We clean schools, clinics and offices with our own machines and pay for their repairs.
We want an autonomous floor-cleaning robot, a dry vacuum cleaner with a brush, for use among people.

1. It cleans hard floors and short carpet in a path at least 320 mm wide, at 0.5 m/s or more, for 3 hours on a charge.
2. At most 850 mm long, 650 mm wide and 760 mm high. It turns on the spot in a 1.0 m corridor.
3. At most 50 kg; two people lift it into a van by hand.
4. It crosses door strips of 5 mm and ramps of 1 in 20. A 50 N push from the side, 600 mm up, leans it less than 1 degree.
5. It stops by itself before stairs. Creeping near people or furniture, it presses on what it touches with no more than 50 N. Anyone can stop it from either side.
6. One person can push it away when it is dead.
7. It holds at least 3 litres of dust. Exhaust air is filtered to class H13 and not blown at the floor. Noise stays under 70 dB(A) at 1 m.
8. Cleaners change the dust container with nothing but a key, and the brush with one hand tool while the machine stands. Our technicians do all other repairs with hand tools.
9. It charges within 12 hours from our chargers: 29.4 V, 5 A, three-pin XLR plug, whose third pin must block driving.
10. A smooth, rounded white body that wipes clean.
11. 100 machines a year. We aim at 12,000 euros each, with no more than 60,000 euros of tooling in all.
12. The maker should be an ordinary equipment builder with machining, sheet metal, welding, plastics, printing, painting and electronics assembly, and suppliers for castings, mouldings, extrusions, rubber, springs and plating.

**Design reasoning**

**What the floor and the corridor ask**

1. *Load cases.* I design for 45 kg. The worst wheel load is the whole machine on one wheel, doubled for shock: 45 × 9.81 × 2 = 880 N. A 1 in 20 ramp needs 22 N, rolling about 13 N and the brush up to 17 N: 52 N in all. The side push makes 50 N × 0.6 m = 30 N m.

2. *Drive axle near the middle.* Two driven wheels steer by their difference in speed, and a castor stands on the centre line at each end. The farthest corner lies 400 mm ahead of the axle and 204 mm out, so it sweeps a circle of 2 × √(400² + 204²) = 898 mm. With the axle 200 mm farther back and only a front castor, the circle would be 1,267 mm, too much for the corridor.

3. *Brush ahead of the wheels.* The roller lies 135 mm ahead of the axle, with 360 mm of bristles. The belt drive at its left end reaches 221 mm from the centre, and the bumper guides begin at 236 mm, so it can't be much wider. The price is a strip of 110 mm along each wall that stays uncleaned. The buyer is still to be asked whether that suits.

**Wheels that grip but don't let the body roll**

4. *Sprung leading arms.* Rigid wheels between two castors would hang free over a dip. Each wheel therefore sits on an aluminium arm with its pivot 152 mm behind it, and swings 4 degrees, nearly 11 mm, each way. A spring presses with about 184 N; through the lever 94/152 that gives 114 N at the wheel. With the axle's own weight the pair carries about 290 N.

5. *One axle from two arms.* Independent arms would have a roll stiffness of only 9 N m a degree, so the side push would lean the body onto its stops at 2.5 degrees. A 50 × 12 mm aluminium bar bolted under both arms twists at about 32 N m a degree. At the wheels that becomes 32 × (480/152)² ≈ 320 N m a degree.

6. *Drive.* Wheels of 150 mm at 75 rpm give 0.59 m/s. The ramp needs 52 N × 0.075 m / 2 = 2 N m a wheel; the gearmotor gives 6 N m rated. Two 6804 bearings in the arm carry the wheel on a hollow steel axle, so the reducer carries only torque and side thrust. Under 880 N, though, the outer one takes 880 × 56.8 / 18.1 = 2,760 N, over its static rating of about 2,400 N; it must become larger or stand farther from the inner one.

**Stopping within what the sensors and bumpers allow**

7. *Stairs.* Five downward sensors watch the tracks of tyres and castors. Braking presses the leading arms down, so the wheels then carry about 325 N. On a dusty floor (friction 0.3) that gives 0.3 × 325 / 45 = 2.2 m/s². From full speed it runs 21 mm in 35 ms of delay and 80 mm in braking: 101 mm. The nose sensor looks down 126 mm ahead of the front castor's contact.

8. *Touch.* Six floating bumpers have 10 mm of stroke. Two springs behind each press with 19 N at rest and 29 N at the end. A bumper on sliding guides could jam when struck at a corner; these tip about upright steel bars, and each bar releases a switch. Ten millimetres can't stop 0.59 m/s, so the robot creeps within 0.3 m of anything its laser scanner or depth sensor sees, and when it turns or reverses. Forward on the level it creeps at 0.12 m/s and needs at most 1.2 mm to open the switch, 4.2 of delay and 3.3 of braking, 8.7 mm in all. Reversing, where braking lightens the wheels to about 260 N, would take 9.6 mm, so there and down ramps it creeps at 0.08 m/s.

9. *Stop and release.* A stop button stands on each rear ledge. Both cut two separate chains, which take the torque off and set the brakes. A quarter-turn lever under a magnetic flap lifts both brakes by Bowden cables.

**Moving dirt from the floor to a bag that a cleaner can reach**

10. *Brush head.* An extruded aluminium housing hangs on two trailing links and rides on acetal skids, which set 2 mm of bristle bite. The 70 mm roller turns at 600 rpm by a 5:1 toothed belt and needs 0.6 N m × 63 rad/s = 38 W from a 60 W motor.

11. *Air path.* Gaps of about 1,100 mm² at the floor should admit 19 l/s at 17 m/s, to be tested. A hose leads up to a fleece bag, then through an H13 filter to a 200 W blower in a foam-lined can. The exhaust leaves by louvres 500 to 575 mm up.

12. *Service from the right.* A bag under the dome would mean lifting the dome every day. Instead a keyed door of 262 × 166 mm opens in the right flank, and the bag slides out sideways. The roller also draws out to the right, behind a bumper on a small steel door with two captive screws.

**A white skin without big moulds**

13. *Covers.* The dome is 593 × 416 mm and 366 mm high. An injection mould of that size would take most of the tooling money for 100 parts a year. Covers and bumper shells are formed from ABS sheet with a nominal 3 mm wall, routed where they need openings, and painted. This asks for draft, rounded corners and bonded lugs in place of moulded bosses.

14. *Small plastic parts.* Frames, doors, lugs and ducts are printed in PA12 powder. Bumper guides and carriers come twelve to a machine, 1,200 a year each, so these two earn moulds.

15. *Frame.* A folded 2 mm galvanised pan, two rails, four posts and two shelves carry everything. The covers are not the frame.

**Three hours of power**

16. *Battery.* The mean draw is 315 W, so 3 hours take 945 Wh. A 25.2 V, 45 Ah pack holds 1,134 Wh, and that use is 83% of it. It suits the given charger.

17. *Cables.* Leads pass the pan's base and the shelves in grommets and have free loops at the axle and the brush head. The suction hose stretches as the head floats. The dome's wiring parts at a spring contact when the dome is lifted.

**Made here**
- Laser-cut and folded: pan, rails, shelves, battery tray, scanner plate.
- Turned or milled: wheel arms, axles, rims, pins.
- Sawn and drilled: posts, forks, hangers, axle beam.
- Formed: dome, lower covers, deck, bumper shells, dust box.
- Printed: doors, frames, lugs, ducts, bag cage.
- To drawing, from suppliers: moulded bumper guides, carriers and tyres, the brush housing's extrusion, springs.

**Bought**
- Gearmotors, blower, brush motor, battery, drivers, computer, sensors, castors, bearings, belt, hose, bag, filter, switches.

**Order of assembly**
1. Press nuts into the pan; fit rails, posts, forks, hangers and castors.
2. Fit service panel, battery tray, computer and the loaded lower shelf; slide in the battery.
3. Build each wheel arm on the bench, pin it in, and join both with the beam.
4. Hang the brush head; fit bumper guides, covers and bumpers.
5. Fit the top shelf with its blower, then exhaust duct, dust box and stop buttons.
6. Set the dome on and draw in its one long bolt; put in the roller and its door last.

**Check against the brief**
- 1: met by calculation: 360 mm against 320, 0.59 m/s against 0.5, and 1,134 / 315 = 3.6 hours against 3 with a new pack. Once aged below 83% it must be replaced. Pickup, above all on carpet, to be tested.
- 2: met: 760 × 580 × 684 mm of 850 × 650 × 760, circle about 900 mm of 1,000.
- 3: about 45 kg by estimate, to be weighed. Lifting by the covers' grip pockets loads bonded lugs; to be tested. A failed bond would drop the machine, so lifting by hand is missed until metal brackets screwed to the posts carry the pockets. To be worked out: how they reach over the pockets and still let a driver down to the covers' foot screws, and what load their own screws take.
- 4: ramp met: driving lightens the wheels to about 260 N, which leaves 0.3 × 260 = 78 N of grip on a dusty floor against 52 N. At the foot of the ramp the wheels drop 6 mm on their springs, and about 63 N is left. Side lean met: 30 / 320 = about 0.1 degree; to reach 1 degree each 8 mm tyre would have to give 3.8 mm under 63 N. Strips to be tested: a wheel starting from rest against one needs friction of 0.38, or about 0.5 with the 30 N of rolling and brush drag. Dust leaves only 0.3, so the tyres have 24 cross grooves, 5 mm wide and 3 mm deep, that catch the strip's edge; their grip and noise are to be tested. A 50 N push from front or rear may unload one castor; the lean is to be worked out from the weighed centre of gravity.
- 5, stairs: met by calculation on the level, 101 of 126 mm. Down a 1 in 20 ramp the stop from full speed would take about 124 of the 126 mm, too close to a fall. There the controller keeps the robot to 0.5 m/s, which takes 17.5 + 74.5 = 92 mm; to be tested.
- 5, touch: met by calculation for a square touch on a bumper, 29 N of the 50 allowed, on the level and on ramps; slanting touches at the corners are to be tested. To turn on the spot the wheels slow to about 0.06 m/s, since the front corners move 1.9 times as fast. At 0.12 m/s the stop would need about 11 mm when reversing down a ramp, more than the bumpers' 10. Going forward down one would take 1.2 + 4.2 + 4.3 = 9.7 mm and reversing on the level 9.6, too near it. In all three cases the robot creeps at 0.08 m/s, which takes at most 1.2 + 2.8 + 2.6 = 6.6 mm. In a curve of 0.5 m radius the front bumper's outer end moves forward 1.4 times as fast as the robot's middle, and at 0.12 m/s would need 1.2 + 5.9 + 4.7 = 11.8 mm. So in curves the robot slows until no corner passes the speed at which it may creep straight on. The need is missed for what the robot neither sees nor feels. At full speed against something unseen, such as glass, the bumper bottoms; ultrasonic sensors at the nose must slow the robot in time. Glass met at a slant, which throws their echo aside, is to be tested. A 113 mm stretch beside each wheel has no bumper. Nor has the dome, so an overhanging edge such as a bench seat can be struck without being sensed. Contact strips must close the gaps beside the wheels, and a second depth sensor must look up from the front cover for such edges. To be worked out: the places, openings and fields of view of these sensors, and strips that fit the 4 mm between the covers' panels and the bumpers' faces, with leads that clear the wheels.
- 5, stop buttons: met, one on each side.
- 6: to be tested; the reducers drag. Their back-driving torque must be had from the supplier and the push worked out.
- 7: about 3.7 litres against 3, met. The exhaust leaves 500 mm up, met. Filter sealing and noise to be tested.
- 8: bag and brush met; a switch lead must be unplugged for the brush. Battery and wheels need the dome and a side cover off, with hand tools.
- 9: 45 Ah / 5 A = 9 hours plus the final taper, to be tested. The third pin cuts the stop chains.
- 10: met: white covers with 1 mm seams and 3 mm louvres; the bumpers are blue.
- 11: not costed. To be worked out before release: the price against 12,000 euros, and forming tools, moulds and extrusion die against 60,000. Formed covers, printed small parts and only two moulded plastic families serve the aim.
- 12: met: the parts need only the maker's own trades and the suppliers named.

**Open points**
- The model below doesn't yet have the brackets called for under 3, nor the ultrasonic sensors, contact strips and second depth sensor called for under 5. Nor has it the stronger wheel bearings.
- These hold up its release.
- The tyres' grooves must be tested before the tyre mould is ordered.

design.py (build123d, millimetres) builds the pieces and their assembly, and ends with product, the parts list, where each made piece names the folder of its shop programs. Its other words: bodies: what moves as one, the first standing still; joins: how the copies of a body hold; joints: a tree, each at 0 in the pose drawn; stops: copies that meet at the end of a range; couples: gears, screws, belts and cables; followers: pushed along until they touch; rolls: how it runs on the floor; springs: their two ends; cables: drawn only; order: each copy with the way it comes from, and how far; show: about six seconds of the product at work; along: threaded on before the wire is fixed; bends: pressed aside as the other moves; limbs: a latch, tab or flap that bends as part of its piece; yearly: how many are made in a year; spec: the ratings, loads, sizes and flows of such a product; drives: what moves each axis. Part 1 of 6:

FILE: design.py
import functools
import math

from build123d import *

# Floor-cleaning robot. x runs to the rear, y to the robot's right; the origin is on the floor under the drive axle.

LOW = (Align.CENTER, Align.CENTER, Align.MIN)
HIGH = (Align.CENTER, Align.CENTER, Align.MAX)
SIDES = (-1, 1)  # left, right

# ---------------------------------------------------------------- skin
WALL = 3  # of all white covers
ROOT = 2.5  # radius in the hollow corners of formed covers
SEAM = 1  # gap between two covers
GLUE = 0.1  # bond line
SEAM_Z = 318  # between the lower covers and the dome
# The right side mirrors the left, without the console and the flap, and has the dust door
# level, nose, tail, half width, fullness ahead, fullness behind
SKIN = [(-40, -275, 339, 221, 3.6, 3.9), (200, -272, 336, 218, 3.6, 3.9), (260, -269, 334, 214, 3.6, 3.9), (SEAM_Z, -262, 331, 208, 3.6, 3.8),
        (400, -245, 324, 197, 3.4, 3.7), (480, -223, 311, 182, 3.2, 3.5), (550, -196, 297, 162, 2.9, 3.1), (610, -156, 279, 138, 2.7, 2.7),
        (645, -119, 264, 116, 2.6, 2.5), (662, -94, 249, 95, 2.5, 2.3), (672, -72, 215, 72, 2.4, 2.2), (680, -42, 152, 44, 2.2, 2.1), (684, 0, 70, 15, 2, 2)]
BAND_LEVELS, DOME_LEVELS = (-40, 345), (290, 684)

# stop-button scoops and louvres
LEDGE_Z, LEDGE_EDGE, LEDGE_ROOT = 482, 9, 4
SCOOP = [(166, 200), (208, 110), (350, 50), (350, 200)]  # plan at the ledge
SCOOP_R, SCOOP_DRAFT = 22, 5
STOP_X, STOP_Y, STOP_HOLE = 243, 124, 44
LOUVRES, LOUVRE_Z, LOUVRE_PITCH, LOUVRE_W, LOUVRE_BOW = 5, 502, 18, 3, 2
LOUVRE_SPAN, LOUVRE_STEP = (12, 82), (-1.5, -7.5)  # the lowest slot along its wall, and the step to each next one

# console in the left flank
CONSOLE = Plane((66, -157, 565), (1, 0, 0), (0, -math.cos(math.radians(36)), math.sin(math.radians(36))))
CONSOLE_W, CONSOLE_H, CONSOLE_FLARE, CONSOLE_ROOF = 134, 48, 32, 57  # the roof leans back 3 degrees, so that the dome lifts off its tool
WINDOW_AT, WINDOW_W, WINDOW_H = (-28, 26), 72, 32
KEY_AT, PANEL_HOLE = (42, 27), 22.4  # IEC 60947-5-1, 22 mm

# front hatch and top lid, each in the plane that touches its hinged edge
HATCH = Plane((-155, 0, 611), (0, -1, 0), (-math.cos(math.radians(40)), 0, math.sin(math.radians(40))))
HATCH_TOP, HATCH_FOOT, HATCH_L, HATCH_BOW = 72, 88, 111, 10
FINGER_RAMP = [(-232, 474), (-200, 515), (-194, 590), (-260, 590), (-260, 474)]
LID = Plane((32, 0, 684), (0, -1, 0), (0, 0, 1))
LID_W, LID_L = 72, 92
CORNER, SIDE_CORNER = 4, 5  # radii left by the router

# dust door in the right flank, hinged at its rear edge; x runs up it
DUST_DOOR = Plane((146, 190, 432), (0, -math.sin(math.radians(12)), math.cos(math.radians(12))), (0, math.cos(math.radians(12)), math.sin(math.radians(12))))
DUST_DOOR_U, DUST_DOOR_L, DUST_DOOR_SWING, DUST_RIM = (-55, 111), 262, 77, 12
LOCK_AT, LOCK_PAD = (-12, -236, -5.2), (28, 23, 4)  # its pad's boss, spot face and thickness
LOCK_BARREL, LOCK_HEAD, LOCK_PLUG, LOCK_CAM, LOCK_GRIP = (16, 13.5, 16), (19, 2), 11, (30, 13, 2), 16.2  # cam lock for a 16.2 hole with flats 13.7 apart

# lower covers
SILL_Z, SILL_DRAFT, SILL_EDGE = 183, 2, 9
SILL = [(-203, 60), (-194, 280), (-55, 286), (62, 286), (190, 274), (306, 264), (340, 224), (349, 60)]
SILL_R = [0, 38, 600, 400, 900, 22, 30, 0]
SIDE_FRONT, REAR_SEAM_Y = -204, 90
FRONT_SEAM_X = -154  # between the front cover and a side cover
SIDE_SEAM = [(-216, -187, 189), (FRONT_SEAM_X, -207.5, 189), (FRONT_SEAM_X, -196.5, SEAM_Z)]
SILL_FOOT_DECK, SILL_FOOT_FRONT, SILL_FOOT_REAR, SKIRT_Z = 138, 123, 152, 16
PANEL_X, SILL_STEP_X = (-49, 56), -170  # the panel over the wheel; where the sill drops beside the deck
LIP_Z = 190  # foot of the front cover's band, above its skirt
POCKET_Z, POCKET_DEPTH = (200, 252), 14
POCKET_FRONT, POCKET_REAR_X, POCKET_SWING = (-133, -22), 145, 12
FLAP_X, FLAP_STEP_X, FLAP_Z = (69, 190), 129, 229
SLOT_Z, SLOT_END, SKIRT_IN = (206, 229), (-172, -200), 7  # the scanner's slot; the skirt under it stands back
DECK_Z, DECK_RIM_Z, DECK_END = 136, 122, -165
DECK = [(-365, 206), (-323, 256), (-120, 266)]
DECK_BAY_X, DECK_BAY_Y = -205, 178

# bumpers
TRAVEL, BUMPER_DRAFT = 10, 3
LOW_BUMPER_Z, HIGH_BUMPER_Z = 118, 149
NOSE_X, NOSE_Y, NOSE_RIM = -400, 204, (-361, 258)
TAIL_X, TAIL_Y, TAIL_RIM = 360, 206, (297, 285)
FLANK_Y, FLANK_RIM_Y = 290, 253
FORE_BUMPER_X, AFT_BUMPER_X = (-333, -53), (60, 286)
WHEEL_NOTCH, NOSE_NOTCH = (80, 273), (-375, 20)
HORN_TIP, HORN_Z, HORN_WEB = (-335, 283), (24, 110), [(-335, 241), (-357, 219), (-378, 219)]

FRONT_TRIM = Plane((0, 0, 0), (math.cos(math.radians(30)), -0.5, 0), (-0.5, -math.cos(math.radians(30)), 0))
REAR_TRIM = Plane((0, 0, 0), (1, 1, 0), (1, -1, 0))
SEAM_TRIM = Plane((0, 0, 0), (3, -1, 0), (-1, -3, 1.5))
SLOT_TRIM = Plane((0, 0, 0), (1, -1, 0), (-1, -1, 0))
FLAP_TRIM = Plane((0, 0, 0), (1, 0, 0), (0, -1, 1))

# hinges of hatch, lid and dust door, in their planes
HINGE_AT, HINGE_PIN, HINGE_ARM_U, HINGE_ARM_W = (32, -12), (3, 60), 23, 14
FRAME_T = 5
NECK_R, NECK_T, NECK_FROM, NECK_TO = 48, 7, 160, 249
HATCH_SWING, LID_SWING = 77, 75
DETENT, DETENT_BALL, DETENT_R, DETENT_DROP, DETENT_LAG = (6, 7), 5, 18, 1.1, 7  # the ball rides on a web of one neck, and drops behind it when the door is open
GRIP_D, GRIP_ENDS, GRIP_FLOOR = 14, ((-90, -22), (4, -16)), -60
LID_DISH_AT, LID_DISH_D = (0, -60), 36
KEYPAD_S, KEYPAD_N = (-75, -25), -45
KEYPAD_PLACE = HATCH.location * Pos(0, sum(KEYPAD_S) / 2, KEYPAD_N)
LCD_FACE, LCD_PITCH = -14, (75, 31)  # 1602 module

# ---------------------------------------------------------------- chassis
SHEET = 2  # also the inner bend radius
PAN_Z = 118
PAN_TOP = PAN_Z + SHEET
PAN_X, PAN_Y, PAN_DEPTH = (-350, 310), 240, 38
PAN_END_Y, PAN_SIDE_X, WHEEL_BAY = 175, (-322, 286), (78, 214)
GUIDE_Z, GUIDE_END_Y, GUIDE_SIDE_X, BUMPER_GAP = 66, 130, (-262, -108, 108, 220), 47
# The right fore bumper and its guides sit on a door, which two captive screws hold to the pan. With it off, the roller draws out sideways while the robot stands.
ROLLER_DOOR_L, DOOR_SCREWS, RETAINER, DOOR_KEYHOLE = 210, [(-30, 34), (30, 34)], (8, 11, 8), 10  # the retainer's shank, collar and height
# at a bumper guide x runs along the pan's flange, y up and z outward
GUIDE_W, GUIDE_H, GUIDE_WALL, GUIDE_RIB, GUIDE_BACK, GUIDE_CROWN = 14, 52, 3.5, 2.6, -4, 3.5
GUIDE_SCREWS, GUIDE_BOSS, GUIDE_NOTCH, MOULD_DRAFT = [(-19, 36), (19, 36)], 11.5, (16, 40), 0.6
BAR, BAR_OUT, BAR_FLOAT, BAR_HEAD, BAR_THREAD = (5, 60), 6, 1, (9, 4), 8
CARRIER_T, CARRIER_Y, CARRIER_LUG_W, CARRIER_WALL = 3, (-40, 45), 11, 2.4
SPRING_X, BUMPER_SPRING = 20, dict(wire=0.9, outer=12, active_coils=8, free_length=50, fitted_length=32)
SWITCH_CASE, SWITCH_HOLES, SWITCH_TRIP = (19.8, 10.2, 6.4), (-4.75, 4.75), 1.2
SWITCH_AT = (-SWITCH_CASE[2] / 2, -2.5, BAR_OUT + BAR[0] / 2 + 8.9 - SWITCH_TRIP)  # the bar holds the switch closed until the bumper is struck
RAIL_X, RAIL_Y, RAIL_W, RAIL_H, RAIL_BOLT_X = (-185, 265), 150, 44, 22, (-55, 55, 190)
POST_X, POST = (-170, 250), 20
SHELF_Z, TOP_SHELF_Z, SHELF_Y, SHELF_LIP, TOP_SHELF_LIP = 260, 380, 182, 25, 32
SHELF_TOP, TOP_SHELF_TOP, SHELF_SCREW_Z = SHELF_Z + SHEET, TOP_SHELF_Z + SHEET, SHELF_Z - 14
CASTOR_X, CASTOR_H, CASTOR_PLATE, CASTOR_PITCH, CASTOR_TRAIL, CASTOR_D = (-260, 220), 100, (77, 67, 2.5), (61.5, 51.5), 30, 75
FOOT_Y, FOOT_TAB, FOOT_T = 228, 48, 6
COVER_FEET, FOOT_SCREWS = ([(x, side * y) for side in SIDES for x in (-152, 215)] for y in (FOOT_Y, FOOT_Y - FOOT_TAB))
DECK_BOSSES, COVER_SPACERS = [(-295, side * 172) for side in SIDES], [(-232, side * 85) for side in SIDES]
FRONT_LUGS, REAR_LUGS, END_LUG_T = [(-235, side * 55) for side in SIDES], [(222, side * 14) for side in SIDES], 5
SIDE_LUG_X, DOME_BLOCK_X, LUG_Y, LUG_PITCH, LUG_L = 32, 5, 168, 70, 100
# The dome stands on three feet and two pegs. One long bolt from the right flank passes through the top shelf's flanges and holds both its sides down.
DOME_PEGS, DOME_PEG, DOME_FEET_X = [(20, -LUG_Y), (146, LUG_Y)], (8, 12), ((-128, -113), (134, 158))
BOLT_X, BOLT_Z, BOLT_L, BOLT_SEAT_Y, BOLT_BOSS, BOLT_GUIDE, BOLT_INSERT = -30, 361, 385, 198, 26, (10, 7), (7, 10)
BOLT_HEAD, BOLT_SLEEVE, BOLT_THREAD, FLANGE_PLAY = (17, 2), (8, 15), 12, 0.3  # a sleeve nut is its head
PAN_GROMMETS = [(x, side * y) for x, y in ((-190, 100), (100, 103), (238, 97)) for side in SIDES] + [(140, -103)]
SHELF_GROMMETS = [(x, side * y) for x, y in ((-122, 112), (186, 72)) for side in SIDES] + [(84, -100)]
TOP_GROMMETS = [(186, side * 72) for side in SIDES]
DROP_X, DROP_Z, DROP_SIZE = (-306, 264), 100, (28, 24, 12)  # four outside the side flanges look down on the tyres' tracks, and one at the nose on the castors'
DROP_SCREWS, DROP_PLUG_AT, DROP_PLUG = [(-9, 7), (9, 7)], (0, -4), (12, 18)
EARTH_STRAP_AT, EARTH_STRAP_T, EARTH_STRAP_TRAIL, EARTH_STRAP_BOW = (205, 76), 1.5, 25, 150
SERVICE_Z, SERVICE_LEGS, FLAP_MAGNETS = 164, [(96, -224), (172, -224)], [(88, -233), (176, -233)]
BREAKER_AT, CHARGE_AT, RELEASE_AT = (87, -196, 205), (114, -196, 205), (124, -228, SERVICE_Z)
CHARGE_HOLE, CHARGE_SCREWS = 24, [(-9.5, 12), (9.5, -12)]  # XLR, D size
FLAP_POST, FLAP_SEAT = 13, (19.4, 2.5)

# ---------------------------------------------------------------- drive wheels
WHEEL_D, WHEEL_W, TRACK, TYRE_T = 150, 40, 480, 8
TYRE_GROOVES, GROOVE_DEPTH, GROOVE_W = 24, 3, 5
AXLE_Z = WHEEL_D / 2
ARM_Y, ARM_W, ARM_HEAD_R, ARM_BEAM = 190, 29.6, 30, 28
ARM_PIVOT, ARM_STOP_X, ARM_SWING, ARM_SPRING_X = (152, 59), 184, 4, 58
ARM_WINDOWS, PIN_D, BUFFER = [88, 118], 10, (19, 14.5)
FORK_X, FORK_W, FORK_T, FORK_FOOT_Z = (137, 201), 48, 8, 44
FORK_SCREWS = [(x, y) for x in (FORK_X[0] + 10, FORK_X[1] - 10) for y in (-9, 9)]
WHEEL_SPRING, SEAT_T = dict(wire=2.8, outer=22, active_coils=7, free_length=55, fitted_length=40), 2.5
BEAM, BEAM_X, BEAM_SCREW_X, BEAM_TAP = (50, 12), 54, (38, 70), 15  # the flat bar that makes one axle of both arms
GEAR_D, GEAR_PILOT, GEAR_CIRCLE, GEAR_SHAFT = 56, (32, 4), 44, (12, 34)
HUB_BEARING = (20, 32, 7)  # 6804; the outer rings slide in the H7 bore that also takes the gearbox's pilot
RIM_FACE = TRACK / 2 - WHEEL_W / 2 - (ARM_Y - ARM_W / 2)  # from the gearbox's face
AXLE_FLANGE, AXLE_SHOULDER, AXLE_PILOT, AXLE_RECESS, RIM_WEB, RIM_WALL = (56, 8), 23.5, 26, 17, 6, 4
KEY, KEY_Z = (4, 20), 19  # DIN 6885 A
AXLE_WASHER = (15, 5.3, 2)  # DIN 7349; it bridges the bore and clamps the axle against the shoulder of the gearmotor's shaft

# ---------------------------------------------------------------- brush head
# The head stands here on straight bristles. Its own weight sinks it onto its skids, and so presses the bristles into the floor by the bite.
ROLLER_X, ROLLER_D, ROLLER_CORE, ROLLER_BITE = -135, 70, 30, 2
ROLLER_Z = ROLLER_D / 2
HEAD_Y, LINK_T, SOLE_Z, SOLE_X = 189, 10, 8, (-191, -64)
HEAD_PIVOT, HEAD_STOP_Z, HEAD_SWING, HEAD_STOP_HOLE = (-240, 75), 50, (-6, 9), 14.6
LINK = [(-62, SOLE_Z), (-62, 56), (-104, 88), (-254, 88), (-254, 38), (-224, 22), (-207, 22), (-176, SOLE_Z)]
SKID_X, FOOT_TOP, HOUSING_PILOT = -70.5, 22, 2.9
HOUSING_SCREWS, GUARD_SCREWS = [(-181, 17), (-167, 69), (SKID_X, 15)], [(-135, 69), (-168, 14)]
WIPER_SCREW_Y, WIPER_SCREW_Z, STRIP_T, SEAL_T = (-166, -76, 76, 166), 15, 1.5, 2
SKID_Z = round(ROLLER_BITE * (SOLE_X[1] - HEAD_PIVOT[0]) / (ROLLER_X - HEAD_PIVOT[0]), 1)
SKID = [(-95, SKID_Z + 7), (-83, SKID_Z), (-65, SKID_Z), (-46, SKID_Z + 11), (-46, 22), (-63, 28), (-63, 56), (-78, 56), (-78, 24), (-95, 18)]  # ramped 30 degrees at both ends
SKID_T, SKID_SCREWS, SKID_SET = 6, [(SKID_X, 32), (SKID_X, 47)], (-1, 3)  # set down for deep pile, up as the bristles wear
ROLLER_GATE, CAP_T, CAP_EARS = ROLLER_D + 2, 5, [(-46, 12), (46, 12)]
# Lip, side seals and wiper leave about 1100 mm2 open, so that 19 l/s come in at 17 m/s. The roller throws the dirt back into a channel
# whose section grows toward the port as its flow does: the air moves along it at 14 to 18 m/s.
ARCH_R, CHANNEL_W, CHANNEL_Z, PORT_W, PORT_R = ROLLER_D / 2 + 2, 18, (10, ROLLER_Z), 54, 8  # the channel's roof at its ends, and at the port
CHANNEL_X = (ROLLER_X + ARCH_R + WALL, ROLLER_X + ARCH_R + WALL + CHANNEL_W)
LIP_X, LIP_FOOT_Z, LIP_NECK, LIP_HEAD, LIP_PLAY = -170.5, 3.3, (2, 2), (5, 2.5), 0.1  # neck and head of its T-slot, each wide and high
HOOD_TOP, HOOD_KNEE_Z, HOOD_FLANGE = 87.5, 63, 8
BRUSH_BEARING, DRIVE_BEARING, DRIVE_SEAT, SEAT_GRIP = (8, 22, 7), (8, 22, 11), 8, 0.02  # 608, and a 30/8 that is pressed into an N7 seat
ROLLER_SHAFT_D, ROLLER_END_PLAY, ROLLER_SOCKET, ROLLER_FUNNEL = BRUSH_BEARING[0] - 0.02, 0.4, 18, 15
ROLLER_PIN, ROLLER_SLOT = (3, 24), 3.8  # the spring pin's free ends are up to 3.5 thick
DRIVE_BEARING_Y = HEAD_Y + DRIVE_SEAT - DRIVE_BEARING[2]
ROLLER_END = DRIVE_BEARING_Y - 1.5
ROLLER_PIN_Y = ROLLER_END - ROLLER_SOCKET / 2
BRUSH_MOTOR_AT, BRUSH_MOTOR_PITCH = (-203, ROLLER_Z + 12), 31  # NEMA 17 face
PULLEY_TEETH, BELT_TEETH, BELT_PITCH, BELT_W, PULLEY_Y, PULLEY_HUB = (16, 80), 120, 2, 9, 200, 5.5  # GT2
HANGER_L, HANGER_LEGS, HANGER_T, HANGER_SCREW_Y = 22, (40, 80), 8, (156, 171)

# ---------------------------------------------------------------- suction
HOSE_X, HOSE_BORE, HOSE_D, HOSE_Z, SPIGOT_TOP, CUFF_TOP = -115, 38, 44, (90, 372), 112, 115
SLEEVE_BORE, HOSE_PASS = HOSE_BORE - 1, (72, (HOSE_X - 4, 0))  # of the hose's ends before they are pushed on; the hole in the pan that they swing in
ELBOW_Z, ELBOW_R, PIPE_WALL, COLLAR = 76, 22, 2.5, (60, 58, 3)  # the inlet's mouth over the box's floor; the bag's collar
BOX_X, BOX_SIZE, BOX_Z, BOX_FLANGE, BOX_LID_T = -5, (316, 206), (385.5, 508), 26, 8
FOAM_T, GASKET_T, MOUNT_T = 5, 3.5, 8  # foam as cut and as squeezed; the blower's rings as cut
GASKET_W, BOX_RODS = 8, [(x, side * 120) for x in (-115, 132) for side in SIDES]
# Bag, cage and filter draw out through a mouth in the box's right wall, behind the dust door.
MOUTH_X, MOUTH_Z, MOUTH_Y, MOUTH_SEAL, MOUTH_FLANGE = (-94, 114), (395, 499), 140, 6, (9, 6)  # the flange's width and thickness
BAG_LID_RIB, BAG_LID_PIN, BAG_LID_EAR, BAG_LID_SWING = 2.5, (3, 20), 6, 90
LATCH_W, LATCH_T, LATCH_L, LATCH_HOOK, LATCH_TAB, LATCH_LIFT = 32, 1.8, 25, 1.7, 16, 6
CAGE_X, CAGE_Y, CAGE_Z, CAGE_T, CAGE_SLAT, CAGE_PITCH = (-83, 38, 108.5), (-93, 138), (399.5, 421, 488), 4, 2.5, 14  # front, step, rear; floor, floor over the filter, top
CAGE_RIBS_Y = (-86, -50, 50, 86)
BLOWER_X, OUTLET_D, FILTER_D, FILTER_H = 90, 70, 86, 20
CAN_D, CAN_Z, CAN_EARS, CAN_EAR_ANGLES, CAN_EAR_T, CAN_FLOOR_CIRCLE = 124, 270, 146, (70, 180, 290), 6, 127
DUCT_X, DUCT_W, DUCT_WALL, DUCT_FOOT_Z, DUCT_SCREWS = (154.5, 195), 56, 2.5, 284, [(175, -36), (175, 36)]
DUCT_SIDE = [(DUCT_X[0], TOP_SHELF_TOP), (DUCT_X[1], TOP_SHELF_TOP), (DUCT_X[1], 395), (254, 492), (209, 492), (DUCT_X[0], 402)]
VENT = [(1, 9), (93, 9), (62, 105), (-5, 105)]  # round the louvres, along their wall and up from the ledge
VENT_RIM, VENT_GAP = 6.5, 3.7
FAN_D, FAN_H, BLOWER_MOTOR, MOUNT = 110, 40, (70, 55), (CAN_D - 5.4, 76, 6)
FAN_TOP = TOP_SHELF_Z - MOUNT[2]
CAN_LEDGE = FAN_TOP - FAN_H - MOUNT[2]

# ---------------------------------------------------------------- electrics
BATTERY, BATTERY_X, TRAY_H, PAD_WINDOW = (150, 230, 100), -2, (30, 22), (116, 156)
STRAP_W, STRAP_T, STRAP_SLOT, STRAP_SLOT_Z = 25, 1.2, 4, 14
BATTERY_Z, TRAY = PAN_TOP + SHEET + GASKET_T, (BATTERY[0] + 10, BATTERY[1] + 10)
TRAY_SCREWS = [(x, y) for x in (-55, 55) for y in (-90, 90)]
SCANNER_X, SCANNER, SCANNER_PLATE_T, SCANNER_LIP = -222, (50, 70), 3, 43
DEPTH_AT, DEPTH_SIZE, DEPTH_SCREWS = (SCANNER_X - SCANNER[0] / 2 - 2 * SCANNER_PLATE_T, 0, 229), (44, 16, 11), [(-32, 0), (32, 0)]
SCANNER_SCREWS, SCANNER_PLATE_SCREWS = [(SCANNER_X, -20), (SCANNER_X, 20)], [(x, y) for x in (-140, -105) for y in (-50, 50)]
# boxed units: middle, size, pitch of the screws in their ears
COMPUTER, WHEEL_DRIVER, BRUSH_DRIVER, IMU = ((135, 0), (90, 130, 50), (60, 144)), ((158, 130), (100, 54, 28), (112, 36)), ((160, -130), (80, 50, 24), (92, 34)), ((56, -139), (36, 36, 14), (48, 22))
# circuit boards: middle, size, pitch of the holes, sockets
BOARD_Z, BOARD_T, BOARD_CORNER, BOARD_HOLE = SHELF_Z + 12, 1.6, 3, 3.2
POWER_BOARD, IO_BOARD = ((-34, -53), (100, 206), (90, 196)), ((-22, 122), (144, 70), (134, 60))
POWER_SOCKETS = {"wheels": (32, -88), "brush": (32, -75), "blower": (32, -61), "charge": (32, -45), "computer": (36, -29), "key": (36, -14), "left stop": (34, 12), "right stop": (34, 26),
                 "logic": (24, 92), "battery": (-30, 90)}
IO_SOCKETS = {"front left": (-52, -26), "front right": (-52, 26), "rear left": (50, -26), "rear right": (50, 26), "logic": (-17, -26), "computer": (20, 26), "dome": (18, -26), "nose": (-63, 0)}
FUSE_X, FUSED = 7, ("wheels", "brush", "blower", "charge", "computer")  # each fuse stands in line with its socket
# A flame-retardant guard covers the power board's live copper and fuse clips. Its windows, each middle and size: plugs, relays, converter, capacitors and suppressor.
GUARD_RISE, GUARD_T, FUSE_SLOT = 10, 1.5, (13, 5)
GUARD_WINDOWS = [((32, -53), (21, 85)), ((34, 18.5), (15, 22)), ((24, 91.5), (25, 8)), ((-30, 90), (17, 10)), ((-22, 22.5), (34, 97)), ((33.5, 47.5), (13, 10)),
                 ((-25, -46), (14, 14)), ((-31, -82), (28, 17))]
DOME_SOCKET_AT, DOME_PLUG, DOME_FLAT = (40, -148), (16, 3, 14), 7  # a flat on each half clocks the six contacts
STOP_TUBE, STOP_BRACKET_W, STOP_SCREW_Y = (50, 75, 3), 40, (-7, 7)
STOP_PANEL_Z, STOP_SCREWS = TOP_SHELF_TOP + STOP_TUBE[1], [(STOP_X, side * STOP_Y + y) for side in SIDES for y in STOP_SCREW_Y]


def tan(degrees):
    return math.tan(math.radians(degrees))


def polar(r, degrees):
    return r * math.cos(math.radians(degrees)), r * math.sin(math.radians(degrees))


def outline(points, radii=0):
    """A flat polygon with rounded corners: one radius for all, or one for each."""
    radii = radii if isinstance(radii, list) else [radii] * len(points)
    turn = sum(a[0] * b[1] - a[1] * b[0] for a, b in zip(points, points[1:] + points[:1]))
    face = Face(Wire.make_polygon(points if turn > 0 else points[::-1]))
    for point, radius in zip(points, radii):
        if radius:
            face = face.fillet_2d(radius, [face.vertices().sort_by_distance(Vector(point))[0]])
    return face


def block(x, y, z):
    """A box between the given bounds."""
    (x0, x1), (y0, y1), (z0, z1) = sorted(x), sorted(y), sorted(z)
    return Solid.make_box(x1 - x0, y1 - y0, z1 - z0, Plane((x0, y0, z0)))


def rod(d, start, end):
    """A cylinder from one point to another."""
    way = Vector(end) - Vector(start)
    return Solid.make_cylinder(d / 2, way.length, Plane(start, z_dir=way))


def grid(middle, pitch):
    return [(middle[0] + i * pitch[0] / 2, middle[1] + j * pitch[1] / 2) for i in SIDES for j in SIDES]


def circle_of(d, count, start=45, middle=(0, 0)):
    return [(middle[0] + x, middle[1] + y) for x, y in (polar(d / 2, start + 360 * k / count) for k in range(count))]


def mirrored(half):
    """A plan that is symmetric about the x axis, from its right half."""
    return half + [(x, -y) for x, y in half[::-1]]


def grid_plan(length, width, x=0):
    return mirrored([(x + length / 2, width / 2), (x - length / 2, width / 2)])


def prism(face, plane, start, end):
    """A flat face laid on a plane and drawn out along its normal."""
    return Solid.extrude(plane.offset(start) * face, plane.z_dir * (end - start))


def widened(face, by):
    return Face(face.outer_wire().offset_2d(by)) if by else face


# ---------------------------------------------------------------- covers
def skin_rows(levels, count):
    """Rows of the skin at even steps between two levels, on curves that never overshoot the given rows."""
    steps = [math.hypot(b[0] - a[0], sum(abs(b[i] - a[i]) for i in (1, 2, 3)) / 3) for a, b in zip(SKIN, SKIN[1:])]
    rates = [[(v - u) / h for u, v in zip(a, b)] for a, b, h in zip(SKIN, SKIN[1:], steps)]
    slopes = [rates[0], *([2 * p * q / (p + q) if p * q > 0 else 0 for p, q in zip(a, b)] for a, b in zip(rates, rates[1:])), rates[-1]]
    first, last = (sum(h * min(max((z - a[0]) / (b[0] - a[0]), 0), 1) for a, b, h in zip(SKIN, SKIN[1:], steps)) for z in levels)
    rows = []
    for i in range(count):
        s, k = first + i * (last - first) / (count - 1), 0
        while k < len(steps) - 1 and s > steps[k]:
            s, k = s - steps[k], k + 1
        t, h = s / steps[k], steps[k]
        rows.append([(1 + 2 * t) * (1 - t) ** 2 * a + t * (1 - t) ** 2 * h * p + t * t * (3 - 2 * t) * b + t * t * (t - 1) * h * q
                     for a, b, p, q in zip(SKIN[k], SKIN[k + 1], slopes[k], slopes[k + 1])])
    return rows


def skin_ring(z, nose, tail, half, ahead, behind, count=28):
    points = []
    for i in range(count):
        c, s = polar(1, 360 * i / count)
        n = behind if c > 0 else ahead
        r = (abs(c) ** n + abs(s) ** n) ** (-1 / n)
        points.append(Vector((nose + tail) / 2 + r * c * (tail - nose) / 2, r * s * half, z))
    return points


@functools.cache
def skin(levels, depth=0):
    """The body between two levels, or what lies a given depth under its surface."""
    rings = [skin_ring(*row) for row in skin_rows(levels, 22 if levels == DOME_LEVELS else 9)]
    sections = []
    for k, ring in enumerate(rings):
        above, below = rings[min(k + 1, len(rings) - 1)], rings[max(k - 1, 0)]
        points = [p - (ring[(i + 1) % len(ring)] - ring[i - 1]).cross(above[i] - below[i]).normalized() * depth for i, p in enumerate(ring)]
        if k in (0, len(rings) - 1):
            level = sum(p.Z for p in points) / len(points)
            points = [Vector(p.X, p.Y, level) for p in points]
        sections.append(Wire([Edge.make_spline(points, periodic=True, parameters=list(range(len(points) + 1)))]))
    return Solid.make_loft(sections)


def wedge(walls, grow=0):
    """A convex body bounded by walls (a point, the outward normal), each moved out by grow."""
    solid = block((-700, 700), (-700, 700), (-700, 900))
    for point, normal in walls:
        solid = solid.split(Plane(point, z_dir=normal).offset(grow), Keep.BOTTOM)
    return solid


def walls_round(plan, plane, draft):
    """The walls that rise from a convex plan on a plane, each leaning out by its draft."""
    middle = sum((Vector(p) for p in plan), Vector()) / len(plan)
    walls = []
    for a, b, lean in zip(plan, plan[1:] + plan[:1], draft if isinstance(draft, list) else [draft] * len(plan)):
        out = Vector(b[1] - a[1], a[0] - b[0]).normalized()
        out = (out if out.dot(Vector(a) - middle) > 0 else -out) - Vector(0, 0, tan(lean))
        walls.append((plane.from_local_coords(a), plane.from_local_coords(out) - plane.origin))
    return walls


def recess(plan, plane, draft, height, radius, grow):
    """A drafted hollow that stands on a plane, with rounded corners."""
    ends = [(plane.origin, -plane.z_dir), (plane.origin + plane.z_dir * height, plane.z_dir)]
    solid = wedge(walls_round(plan, plane, draft) + ends, grow)
    return solid.fillet(radius + grow, [e for e in solid.edges() if plane.to_local_coords(e @ 0.5).Z < height - 1])


def rim_edges(part, cutter):
    """The edges along which a recess breaks through the lofted skin."""
    room = cutter.bounding_box()
    lofted = max((f for f in part.faces() if f.geom_type == GeomType.BSPLINE), key=lambda f: len(f.edges()))
    return [e for e in lofted.edges() if all(a <= v <= b for a, v, b in zip(room.min, e @ 0.5, room.max)) and cutter.is_inside(e @ 0.5, 0.01)]


def scoop(side, depth):
    """The scoop that a stop button stands in, a given depth under the outer surface."""
    ledge, corner = Plane.XY.offset(LEDGE_Z), (SCOOP[1][0], side * SCOOP[1][1], LEDGE_Z + 60)
    walls = walls_round([(x, side * y) for x, y in SCOOP], ledge, SCOOP_DRAFT)
    with BuildPart() as cut:
        add(wedge(walls + [(ledge.origin, (0, 0, -1)), ((0, 0, 700), (0, 0, 1))], depth))
        fillet(min(cut.edges(), key=lambda e: (e @ 0.5 - Vector(corner)).length + 1000 * (abs((e % 0.5).Z) < 0.5)), SCOOP_R + depth)
        fillet(cut.faces().sort_by(Axis.Z)[0].edges().sort_by_distance(corner)[0], LEDGE_ROOT + depth)
    return cut.part.solid()


def console_recess(depth):
    x = CONSOLE_W / 2
    return recess([(-x, -25), (x, -25), (x, CONSOLE_H), (-x, CONSOLE_H)], CONSOLE, [0, CONSOLE_FLARE, CONSOLE_ROOF, CONSOLE_FLARE], 45, 4, depth)


def finger_ramp(depth):
    return prism(widened(outline(FINGER_RAMP, 4), depth), Plane.XZ, -130, 130)


@functools.cache
def dome_body(depth):
    """The dome as a solid with its recesses; a wall's depth under the surface it is the forming tool."""
    with BuildPart() as body:
        add(skin(DOME_LEVELS, depth))
        for cutter, edge in [(scoop(side, depth), LEDGE_EDGE) for side in SIDES] + [(console_recess(depth), WALL + 2)]:
            add(cutter, mode=Mode.SUBTRACT)
            fillet(rim_edges(body.part, cutter), edge - depth)
        add(finger_ramp(depth), mode=Mode.SUBTRACT)
    return body.part


def pocket(side, rear, depth):
    """A grip pocket in a side cover; the rear one runs out round the corner."""
    z0, z1 = POCKET_Z[0] + 15, POCKET_Z[1] - 5
    swing = POCKET_SWING if rear else 2.5
    start = POCKET_REAR_X + 10 if rear else POCKET_FRONT[0] + 8
    length = 200 if rear else POCKET_FRONT[1] - POCKET_FRONT[0] - 22
    along = Vector(*polar(1, -side * swing * (1 if rear else -1)))
    floor = Plane((start, side * ((216 if rear else 211) - POCKET_DEPTH), 0), along, along.cross(Vector(0, 0, -side)))
    up = floor.y_dir.Z
    return recess([(0, up * z0), (length, up * z0), (length - 5, up * z1), (5, up * z1)], floor, [45, 40, 18, 30], 40, 5, depth)


def sill_body(side, depth):
    """The sill and the wall under it, as a solid."""
    fall = tan(SILL_DRAFT)
    plan = widened(outline([(x, side * y) for x, y in SILL], SILL_R), -depth)
    with BuildPart() as sill:
        add(prism(plan, Plane.XY, -40, SILL_Z + 20))
        split(bisect_by=Plane((0, side * 220, SILL_Z), z_dir=(0, side * fall, 1)).offset(-depth), keep=Keep.BOTTOM)
        fillet([e for e in sill.faces().sort_by(Axis.Z)[-1].edges() if abs((e @ 0.5).Y) > SILL[0][1] + 10], SILL_EDGE - depth)
    return sill.part


@functools.cache
def side_body(side, depth):
    """A side cover as a solid: band, pockets and sill."""
    with BuildPart() as body:
        add(skin(BAND_LEVELS, depth))
        for rear in (False, True):
            cutter = pocket(side, rear, depth)
            add(cutter, mode=Mode.SUBTRACT)
            fillet(rim_edges(body.part, cutter), WALL + 2 - depth)
        sill = sill_body(side, depth)
        add(sill)
        add(block((-500, 500), (side * (REAR_SEAM_Y - 15), side * 500), (SKIRT_Z - 36, 500)), mode=Mode.INTERSECT)
        fillet([e for e in rim_edges(body.part, sill.solid()) if abs((e @ 0.5).Y) > REAR_SEAM_Y and (e @ 0.5).Z > 0], ROOT + depth)
    return body.part


def trimmed(part, x=(-500, 500), y=(-500, 500), z=(-100, 800)):
    return Part() + (part & block(x, y, z))


def louvre_plane(side):
    """Upright, along the back wall of a scoop, facing out."""
    along = Vector(SCOOP[2][0] - SCOOP[1][0], side * (SCOOP[2][1] - SCOOP[1][1])).normalized()
    return Plane((SCOOP[1][0], side * SCOOP[1][1], 0), along * -side, along.cross(Vector(0, 0, -side)))


def louvre_arcs(side):
    """Each slot's middle line, which arches a little."""
    ends = [[Vector(-side * (u + k * step), LOUVRE_Z + k * LOUVRE_PITCH) for u, step in zip(LOUVRE_SPAN, LOUVRE_STEP)] for k in range(LOUVRES)]
    return [Edge.make_three_point_arc(a, (a + b) / 2 + Vector(0, LOUVRE_BOW), b) for a, b in ends]


@functools.cache
def hatch_opening():
    with BuildSketch() as opening:
        with BuildLine():
            ThreePointArc((-HATCH_TOP, HATCH_BOW), (0, 0), (HATCH_TOP, HATCH_BOW))
            Line((HATCH_TOP, HATCH_BOW), (HATCH_FOOT, HATCH_BOW / 2 - HATCH_L))
            ThreePointArc((HATCH_FOOT, HATCH_BOW / 2 - HATCH_L), (0, -HATCH_L), (-HATCH_FOOT, HATCH_BOW / 2 - HATCH_L))
            Line((-HATCH_FOOT, HATCH_BOW / 2 - HATCH_L), (-HATCH_TOP, HATCH_BOW))
        make_face()
        fillet(opening.vertices(), CORNER)
    return opening.face()


def lid_opening():
    return outline([(-LID_W / 2, 0), (LID_W / 2, 0), (LID_W / 2, -LID_L), (-LID_W / 2, -LID_L)], [CORNER, CORNER, 20, 20])


def dust_opening():
    low, high = DUST_DOOR_U
    return outline([(low, 0), (high, 0), (high, -DUST_DOOR_L), (low, -DUST_DOOR_L)], [CORNER, CORNER, 20, CORNER])


def bolt_opening():
    return Face(Wire.make_circle(BOLT_HEAD[0] / 2 + 1, Plane(seen(DUST_DOOR, (BOLT_X, BOLT_SEAT_Y + WALL, BOLT_Z)))))


def window_opening():
    (x, y), w, h = WINDOW_AT, WINDOW_W / 2, WINDOW_H / 2
    return outline([(x - w, y - h), (x + w, y - h), (x + w, y + h), (x - w, y + h)], CORNER)


def make_dome():
    """One deep-drawn ABS sheet; the openings are routed."""
    with BuildPart() as dome:
        add(trimmed(dome_body(0), z=(SEAM_Z + SEAM / 2, 700)))
        add(dome_body(WALL), mode=Mode.SUBTRACT)
        cuts = [prism(hatch_opening(), HATCH, -70, 20), prism(lid_opening(), LID, -25, 5), prism(window_opening(), CONSOLE, -8, 5),
                prism(dust_opening(), DUST_DOOR, -40, 10), prism(bolt_opening(), DUST_DOOR, -15, 10),
                Solid.make_cylinder(PANEL_HOLE / 2, 12, CONSOLE.shift_origin(CONSOLE.from_local_coords(KEY_AT)).offset(-8))]
        for side in SIDES:
            cuts.append(Solid.make_cylinder(STOP_HOLE / 2, 20, Plane((STOP_X, side * STOP_Y, LEDGE_Z - 10))))
            for arc in louvre_arcs(side):
                slot = Face(Wire([arc]).offset_2d(LOUVRE_W / 2))
                cuts.append(prism(slot, louvre_plane(side), -20, 6))
        add(cuts, mode=Mode.SUBTRACT)
    return dome.part


def seen(plane, point):
    """Where a point lies in a plane, looking along its normal."""
    return tuple(plane.to_local_coords(Vector(point)))[:2]


def side_scrap():
    """The patches that are routed off the left side cover, each with the plane it is seen in."""
    step, fore = seen(FRONT_TRIM, (SILL_STEP_X, -SILL[1][1], 0))[0], seen(FRONT_TRIM, (PANEL_X[0], -SILL[2][1], 0))[0]
    aft = seen(REAR_TRIM, (PANEL_X[1], -SILL[3][1], 0))[0]
    tip, root, top = (seen(SEAM_TRIM, p) for p in SIDE_SEAM)
    cuts = [(SEAM_TRIM, [(top[0], top[1] + 8), root, tip], (tip[0], top[1] + 8)),
            (FRONT_TRIM, [(-110, SILL_FOOT_DECK), (step - 10, SILL_FOOT_DECK), (step, SILL_FOOT_FRONT), (fore, SILL_FOOT_FRONT), (fore, SKIRT_Z - 5)], (-110, SKIRT_Z - 5)),
            (REAR_TRIM, [(aft, SKIRT_Z - 5), (aft, SILL_FOOT_REAR), (200, SILL_FOOT_REAR)], (200, SKIRT_Z - 5))]
    return [(plane, outline(line + [corner], [0] + [SIDE_CORNER] * (len(line) - 2) + [0, 0])) for plane, line, corner in cuts]


def flap_opening():
    top, root, foot = (seen(FLAP_TRIM, p)[1] for p in ((0, -215, FLAP_Z), (0, -217, SILL_Z + 5), (0, -290, SILL_FOOT_REAR - 15)))
    return outline([(FLAP_X[0], foot), (FLAP_X[1], foot), (FLAP_X[1], root), (FLAP_STEP_X, root), (FLAP_STEP_X, top), (FLAP_X[0], top)], SIDE_CORNER)


def side_blank():
    return formed(functools.partial(side_body, -1), x=(SIDE_FRONT, 400), y=(-300, -REAR_SEAM_Y), z=(SKIRT_Z, SEAM_Z - SEAM / 2))


@functools.cache
def lower_shell():
    """The left half of the lower body, routed to its outline."""
    with BuildPart() as shell:
        add(side_blank())
        for plane, scrap in side_scrap():
            add(prism(scrap, plane, 100, 500), mode=Mode.SUBTRACT)
    return shell.part


def make_left_cover():
    with BuildPart() as cover:
        add(lower_shell())
        add(prism(flap_opening(), FLAP_TRIM, 250, 400), mode=Mode.SUBTRACT)
    return cover.part


def make_right_cover():
    with BuildPart() as cover:
        add(mirror(lower_shell(), Plane.XZ, mode=Mode.PRIVATE))
    return cover.part


def end_bumper_body(face_x, half, rim, top, depth):
    """The front or rear bumper as a solid, which runs on past its rim."""
    way, middle = math.copysign(1, face_x), (SKIRT_Z + top) / 2
    face = Plane((face_x, 0, middle), (0, 1, 0), (-way, 0, 0))
    flare = math.degrees(math.atan2(rim[1] - half, abs(face_x - rim[0])))
    h = (top - SKIRT_Z) / 2 - 1
    return recess([(-half, -h), (half, -h), (half, h), (-half, h)], face, [BUMPER_DRAFT, flare] * 2, abs(face_x - rim[0]) + 20, WALL + 2, -depth)


def side_bumper_body(x, top, radius, depth):
    """A left side bumper as a solid, which runs on past its rim."""
    face = Plane((0, -FLANK_Y, (SKIRT_Z + top) / 2), (1, 0, 0), (0, 1, 0))
    h, x0, x1 = (top - SKIRT_Z) / 2 - 0.5, x[0] + 1, x[1] - 1
    return recess([(x0, -h), (x1, -h), (x1, h), (x0, h)], face, BUMPER_DRAFT, FLANK_Y - FLANK_RIM_Y + 20, radius, -depth)


def front_bumper_body(depth):
    return end_bumper_body(NOSE_X, NOSE_Y, NOSE_RIM, LOW_BUMPER_Z, depth)


def rear_bumper_body(depth):
    return end_bumper_body(TAIL_X, TAIL_Y, TAIL_RIM, HIGH_BUMPER_Z, depth)


def fore_bumper_body(depth):
    return side_bumper_body((FORE_BUMPER_X[0] - 20, FORE_BUMPER_X[1]), LOW_BUMPER_Z, WALL + 2, depth)


def aft_bumper_body(depth):
    return side_bumper_body(AFT_BUMPER_X, HIGH_BUMPER_Z, WALL + 5, depth)


def formed(body, **bounds):
    """The sheet over a forming tool, trimmed square."""
    with BuildPart() as shell:
        add(trimmed(body(0), **bounds))
        add(body(WALL), mode=Mode.SUBTRACT)
    return shell.part


def make_front_bumper():
    """Its lower rim is cut back where the nose's drop sensor looks past it."""
    x, y = NOSE_NOTCH
    with BuildPart() as bumper:
        add(formed(front_bumper_body, x=(-500, NOSE_RIM[0])))
        add(block((x, 0), (-y, y), (0, SKIRT_Z + 10)), mode=Mode.SUBTRACT)
    return bumper.part


BAR_ACCESS = [(PAN_X[1] + BAR_OUT, side * GUIDE_END_Y) for side in SIDES]


def make_rear_bumper():
    with BuildPart() as bumper:
        add(formed(rear_bumper_body, x=(TAIL_RIM[0], 500)))
        add([rod(BAR_HEAD[0] + 3, (*p, 0), (*p, SKIRT_Z + 8)) for p in BAR_ACCESS], mode=Mode.SUBTRACT)  # the guide bars go in from below
    return bumper.part


def side_bumper(body, **bounds):
    """Its rim is cut back beside the wheel."""
    with BuildPart() as bumper:
        add(formed(body, y=(-500, -FLANK_RIM_Y), **bounds))
        add(block((-WHEEL_NOTCH[0], WHEEL_NOTCH[0]), (-WHEEL_NOTCH[1], 0), (0, 200)), mode=Mode.SUBTRACT)
    return bumper.part


def make_fore_side_bumper():
    """Open at the front, where the front bumper's horn slides in. Turned over, its shape fits the other side."""
    return side_bumper(fore_bumper_body, x=(FORE_BUMPER_X[0], 0))


def make_aft_side_bumper():
    return side_bumper(aft_bumper_body)


def deck_body(depth):
    walls = walls_round(mirrored(DECK), Plane.XY.offset(DECK_RIM_Z), -3)
    with BuildPart() as body:
        add(wedge(walls + [((0, 0, DECK_Z), (0, 0, 1)), ((0, 0, DECK_RIM_Z - 12), (0, 0, -1))], -depth))
        fillet([e for e in body.edges() if abs((e % 0.5).Z) > 0.9], 22 - depth)
        fillet(body.faces().sort_by(Axis.Z)[-1].edges(), WALL + 2 - depth)
    return body.part


def deck_bay():
    return outline(mirrored([(DECK_BAY_X, DECK_BAY_Y), (DECK_END + 15, DECK_BAY_Y)]), [20, 5, 5, 20])


def make_deck():
    with BuildPart() as deck:
        add(formed(deck_body, x=(-500, DECK_END), z=(DECK_RIM_Z, 200)))
        extrude(Plane.XY.offset(DECK_RIM_Z) * deck_bay(), amount=20, mode=Mode.SUBTRACT)
        add([rod(4.5, (x, y, DECK_RIM_Z), (x, y, DECK_Z + 1)) for x, y in COVER_SPACERS], mode=Mode.SUBTRACT)
    return deck.part


def layer(levels, outer, inner, region):
    """What lies between two depths under the skin, inside a region."""
    return (Part() + (skin(levels, outer) & region)) - skin(levels, inner)


@functools.cache
def front_body(depth):
    """The front cover as a solid: the band, and the skirt that stands back under it."""
    lip = Plane((FRONT_SEAM_X, 0, LIP_Z), z_dir=(tan(SILL_DRAFT), 0, 1)).offset(depth)
    with BuildPart() as body:
        add(skin(BAND_LEVELS, depth))
        split(bisect_by=lip)
        fillet(body.faces().filter_by(GeomType.PLANE).sort_by(Axis.Z)[0].edges(), WALL + 1 - depth)
        add(trimmed(skin(BAND_LEVELS, SKIRT_IN + depth), z=(DECK_Z - 40, POCKET_Z[1])))
        fillet(next(f for f in body.faces().filter_by(GeomType.PLANE) if f.inner_wires()).inner_wires()[0].edges(), ROOT + depth)
    return body.part


def front_blank():
    return formed(front_body, x=(-400, FRONT_SEAM_X - SEAM), z=(DECK_Z + SEAM / 2, SEAM_Z - SEAM / 2))


def scanner_slot():
    """Its left half, which reaches a little past the middle."""
    ends = [seen(SLOT_TRIM, p)[0] for p in ((*SLOT_END, 0), (SKIN[1][1], 18, 0))]
    return outline([(ends[0], SLOT_Z[0]), (ends[1], SLOT_Z[0]), (ends[1], SLOT_Z[1]), (ends[0], SLOT_Z[1])], SIDE_CORNER)


def make_front_cover():
    half = prism(scanner_slot(), SLOT_TRIM, 150, 400)
    with BuildPart() as cover:
        add(front_blank())
        add(half, mode=Mode.SUBTRACT)
        add(half.mirror(Plane.XZ), mode=Mode.SUBTRACT)
    return cover.part


def rear_body(depth):
    """The rear cover as a solid: the band, and the ledge that joins the two sills."""
    tail = SILL[-1][0] - (SILL[-1][0] - SILL[-2][0]) * (REAR_SEAM_Y - SILL[-1][1]) / (SILL[-2][1] - SILL[-1][1])
    top = SILL_Z + (220 - REAR_SEAM_Y) * tan(SILL_DRAFT)
    walls = [((tail, 0, 0), (1, 0, 0)), ((tail, 0, top), (tan(SILL_DRAFT), 0, 1)), ((280, 0, 0), (-1, 0, 0)), ((0, 0, 100), (0, 0, -1)), *(((0, side * 140, 0), (0, side, 0)) for side in SIDES)]
    with BuildPart() as body:
        add(wedge(walls, -depth))
        fillet(body.faces().sort_by(Axis.X)[-1].edges().sort_by(Axis.Z)[-1], SILL_EDGE - depth)
        add(skin(BAND_LEVELS, depth))
    return body.part


def make_rear_cover():
    """Closes the lower body between the side covers."""
    return formed(rear_body, x=(200, 400), y=(SEAM - REAR_SEAM_Y, REAR_SEAM_Y - SEAM), z=(SILL_FOOT_REAR, SEAM_Z - SEAM / 2))


def end_lug(screws, z, height):
    """A foot for two screws, with an upright pad that is bonded to the front or the rear cover."""
    (x, y), way = screws[1], math.copysign(1, screws[1][0])
    with BuildPart() as lug:
        add(trimmed(skin(BAND_LEVELS, WALL + GLUE), (x - way * 8, way * 400), (-y - 9, y + 9), (z, z + height)))
        add(trimmed(skin(BAND_LEVELS, 2 * WALL + GLUE), z=(z + END_LUG_T, z + height + 1)), mode=Mode.SUBTRACT)
        rib = outline([(x + way * 6, z + 1), (way * 400, z + 1), (way * 400, z + height - 1), (x + way * 110, z + height - 1)])
        add(Part() + (prism(rib, Plane.XZ, -1.5, 1.5) & skin(BAND_LEVELS, WALL + 1)))
        add([rod(4.5, (*p, z), (*p, z + END_LUG_T)) for p in screws], mode=Mode.SUBTRACT)
    return lug.part


def make_front_lug():
    return end_lug(FRONT_LUGS, SHELF_TOP + SCANNER_PLATE_T, 24)


def make_rear_lug():
    return end_lug(REAR_LUGS, SHELF_TOP, 36)

def make_front_foot():
    """Bonded inside the skirt; two screws from under the pan draw it onto the deck."""
    (x, y), top = COVER_SPACERS[1], DECK_Z + 13
    with BuildPart() as foot:
        add(trimmed(skin(BAND_LEVELS, SKIRT_IN + WALL + GLUE), (-400, x + 7), (-y - 7, y + 7), (DECK_Z, top)))
        add(trimmed(skin(BAND_LEVELS, SKIRT_IN + 2 * WALL + 1), y=(7 - y, y - 7), z=(DECK_Z - 1, top + 1)), mode=Mode.SUBTRACT)
        add([rod(5, (*p, DECK_Z), (*p, DECK_Z + 10)) for p in COVER_SPACERS], mode=Mode.SUBTRACT)  # for M4 inserts
    return foot.part


def make_flap():
    """Covers the breaker, the charge socket and the brake release. Magnets hold its two posts in their seats; a push on its outer edge tips it up."""
    with BuildPart() as flap:
        add(Part() + (lower_shell() & prism(widened(flap_opening(), -SEAM), FLAP_TRIM, 250, 400)))
        for x, y in FLAP_MAGNETS:
            add(rod(FLAP_POST, (x, y, SERVICE_Z), (x, y, SILL_Z - 2)))
            add(rod(8.2, (x, y, SERVICE_Z), (x, y, SERVICE_Z + 3)), mode=Mode.SUBTRACT)
    return flap.part


def along_hinge(plane):
    """The plane across a hinge, with x toward the hinged edge and y outward."""
    return Plane(plane.origin, plane.y_dir, plane.x_dir)


def door(plane, opening, swing):
    """A flush door on two swan necks."""
    with BuildSketch() as neck:
        with Locations(HINGE_AT):
            Circle(NECK_R)
            Circle(NECK_R - NECK_T, mode=Mode.SUBTRACT)
            Polygon((0, 0), *[polar(2 * NECK_R, a) for a in (NECK_FROM, 200, NECK_TO)], align=None, mode=Mode.INTERSECT)
            Rectangle(NECK_R - 0.5, NECK_T, rotation=NECK_TO, align=(Align.MIN, Align.CENTER))
            Polygon((0, 0), *[polar(DETENT_R + 4, NECK_TO + k * (swing - DETENT_LAG) / 4) for k in range(5)], align=None)
            Circle(4)
            Circle(HINGE_PIN[0] / 2 + 0.15, mode=Mode.SUBTRACT)
    with BuildPart() as part:
        add(layer(DOME_LEVELS, 0, WALL, prism(Pos(0, -0.3) * widened(opening, -SEAM), plane, -70, 20)))
        for side in SIDES:
            arm = prism(neck.face(), along_hinge(plane), side * HINGE_ARM_U - HINGE_ARM_W / 2, side * HINGE_ARM_U + HINGE_ARM_W / 2)
            add(Part() + (arm & skin(DOME_LEVELS, 1)))
    return part.part


KNUCKLE = HINGE_ARM_U - HINGE_ARM_W / 2 - 0.3  # half its width
DETENT_AT = tuple(a + b for a, b in zip(HINGE_AT, polar(DETENT_R, NECK_TO)))
DETENT_NOSE = KNUCKLE - 0.2


def with_knuckle(plane, rim):
    """A door's frame with the hinge's knuckle, the detent's seat and a gate for each neck."""
    hinge, (s, n), (u, v) = along_hinge(plane), HINGE_AT, DETENT_AT
    with BuildPart() as frame:
        add(rim)
        knuckle = outline([(u - 5.5, v - 5.5), (s + 4.5, v - 5.5), (s + 4.5, n + 12), (u - 5.5, n + 12)], [5, 8, 0, 0])
        add(Part() + (prism(knuckle, hinge, -KNUCKLE, KNUCKLE) & skin(DOME_LEVELS, WALL + 1)))
        add(rod(DETENT[0] + GLUE, *(hinge.from_local_coords((u, v, w)) for w in (DETENT_NOSE - DETENT[1], KNUCKLE))), mode=Mode.SUBTRACT)
        gate = outline([(-12, -30), (HINGE_AT[0] + 6, -30), (HINGE_AT[0] + 6, 10), (-12, 10)])
        add([prism(gate, hinge, a, a + HINGE_ARM_W + 0.6) for a in (KNUCKLE, -KNUCKLE - HINGE_ARM_W - 0.6)], mode=Mode.SUBTRACT)
        add(rod(HINGE_PIN[0] + 0.1, hinge.from_local_coords((*HINGE_AT, -100)), hinge.from_local_coords((*HINGE_AT, 100))), mode=Mode.SUBTRACT)
    return frame.part


def door_frame(plane, opening, foot, floor, well):
    """Bonded under a door's opening: the door's seat and a floor."""
    width, seat = opening.bounding_box().max.X + 12, widened(opening, -4)
    rim = outline([(-width, foot), (width, foot), (width - 8, 22), (38, 48), (-38, 48), (8 - width, 22)], 5)
    stretch = prism(outline([(-100, well[0]), (100, well[0]), (100, well[1]), (-100, well[1])]), plane, floor - WALL, 20)
    with BuildPart() as frame:
        add(layer(DOME_LEVELS, WALL + GLUE, WALL + FRAME_T, prism(rim, plane, -70, 20)))
        add(Part() + (prism(widened(opening, -1), plane, -70, 20) & stretch & skin(DOME_LEVELS, WALL + 1)))
        add(prism(seat, plane, floor, 20), mode=Mode.SUBTRACT)
    return with_knuckle(plane, frame.part)


LOCK = Plane(DUST_DOOR.from_local_coords(LOCK_AT), -DUST_DOOR.y_dir, DUST_DOOR.z_dir)  # its cam points along x


def lock_section(play=0):
    d, flats, _ = LOCK_BARREL
    with BuildSketch() as section:
        Circle(d / 2 + play)
        Rectangle(2 * d, flats + 2 * play, mode=Mode.INTERSECT)
    return section.face()
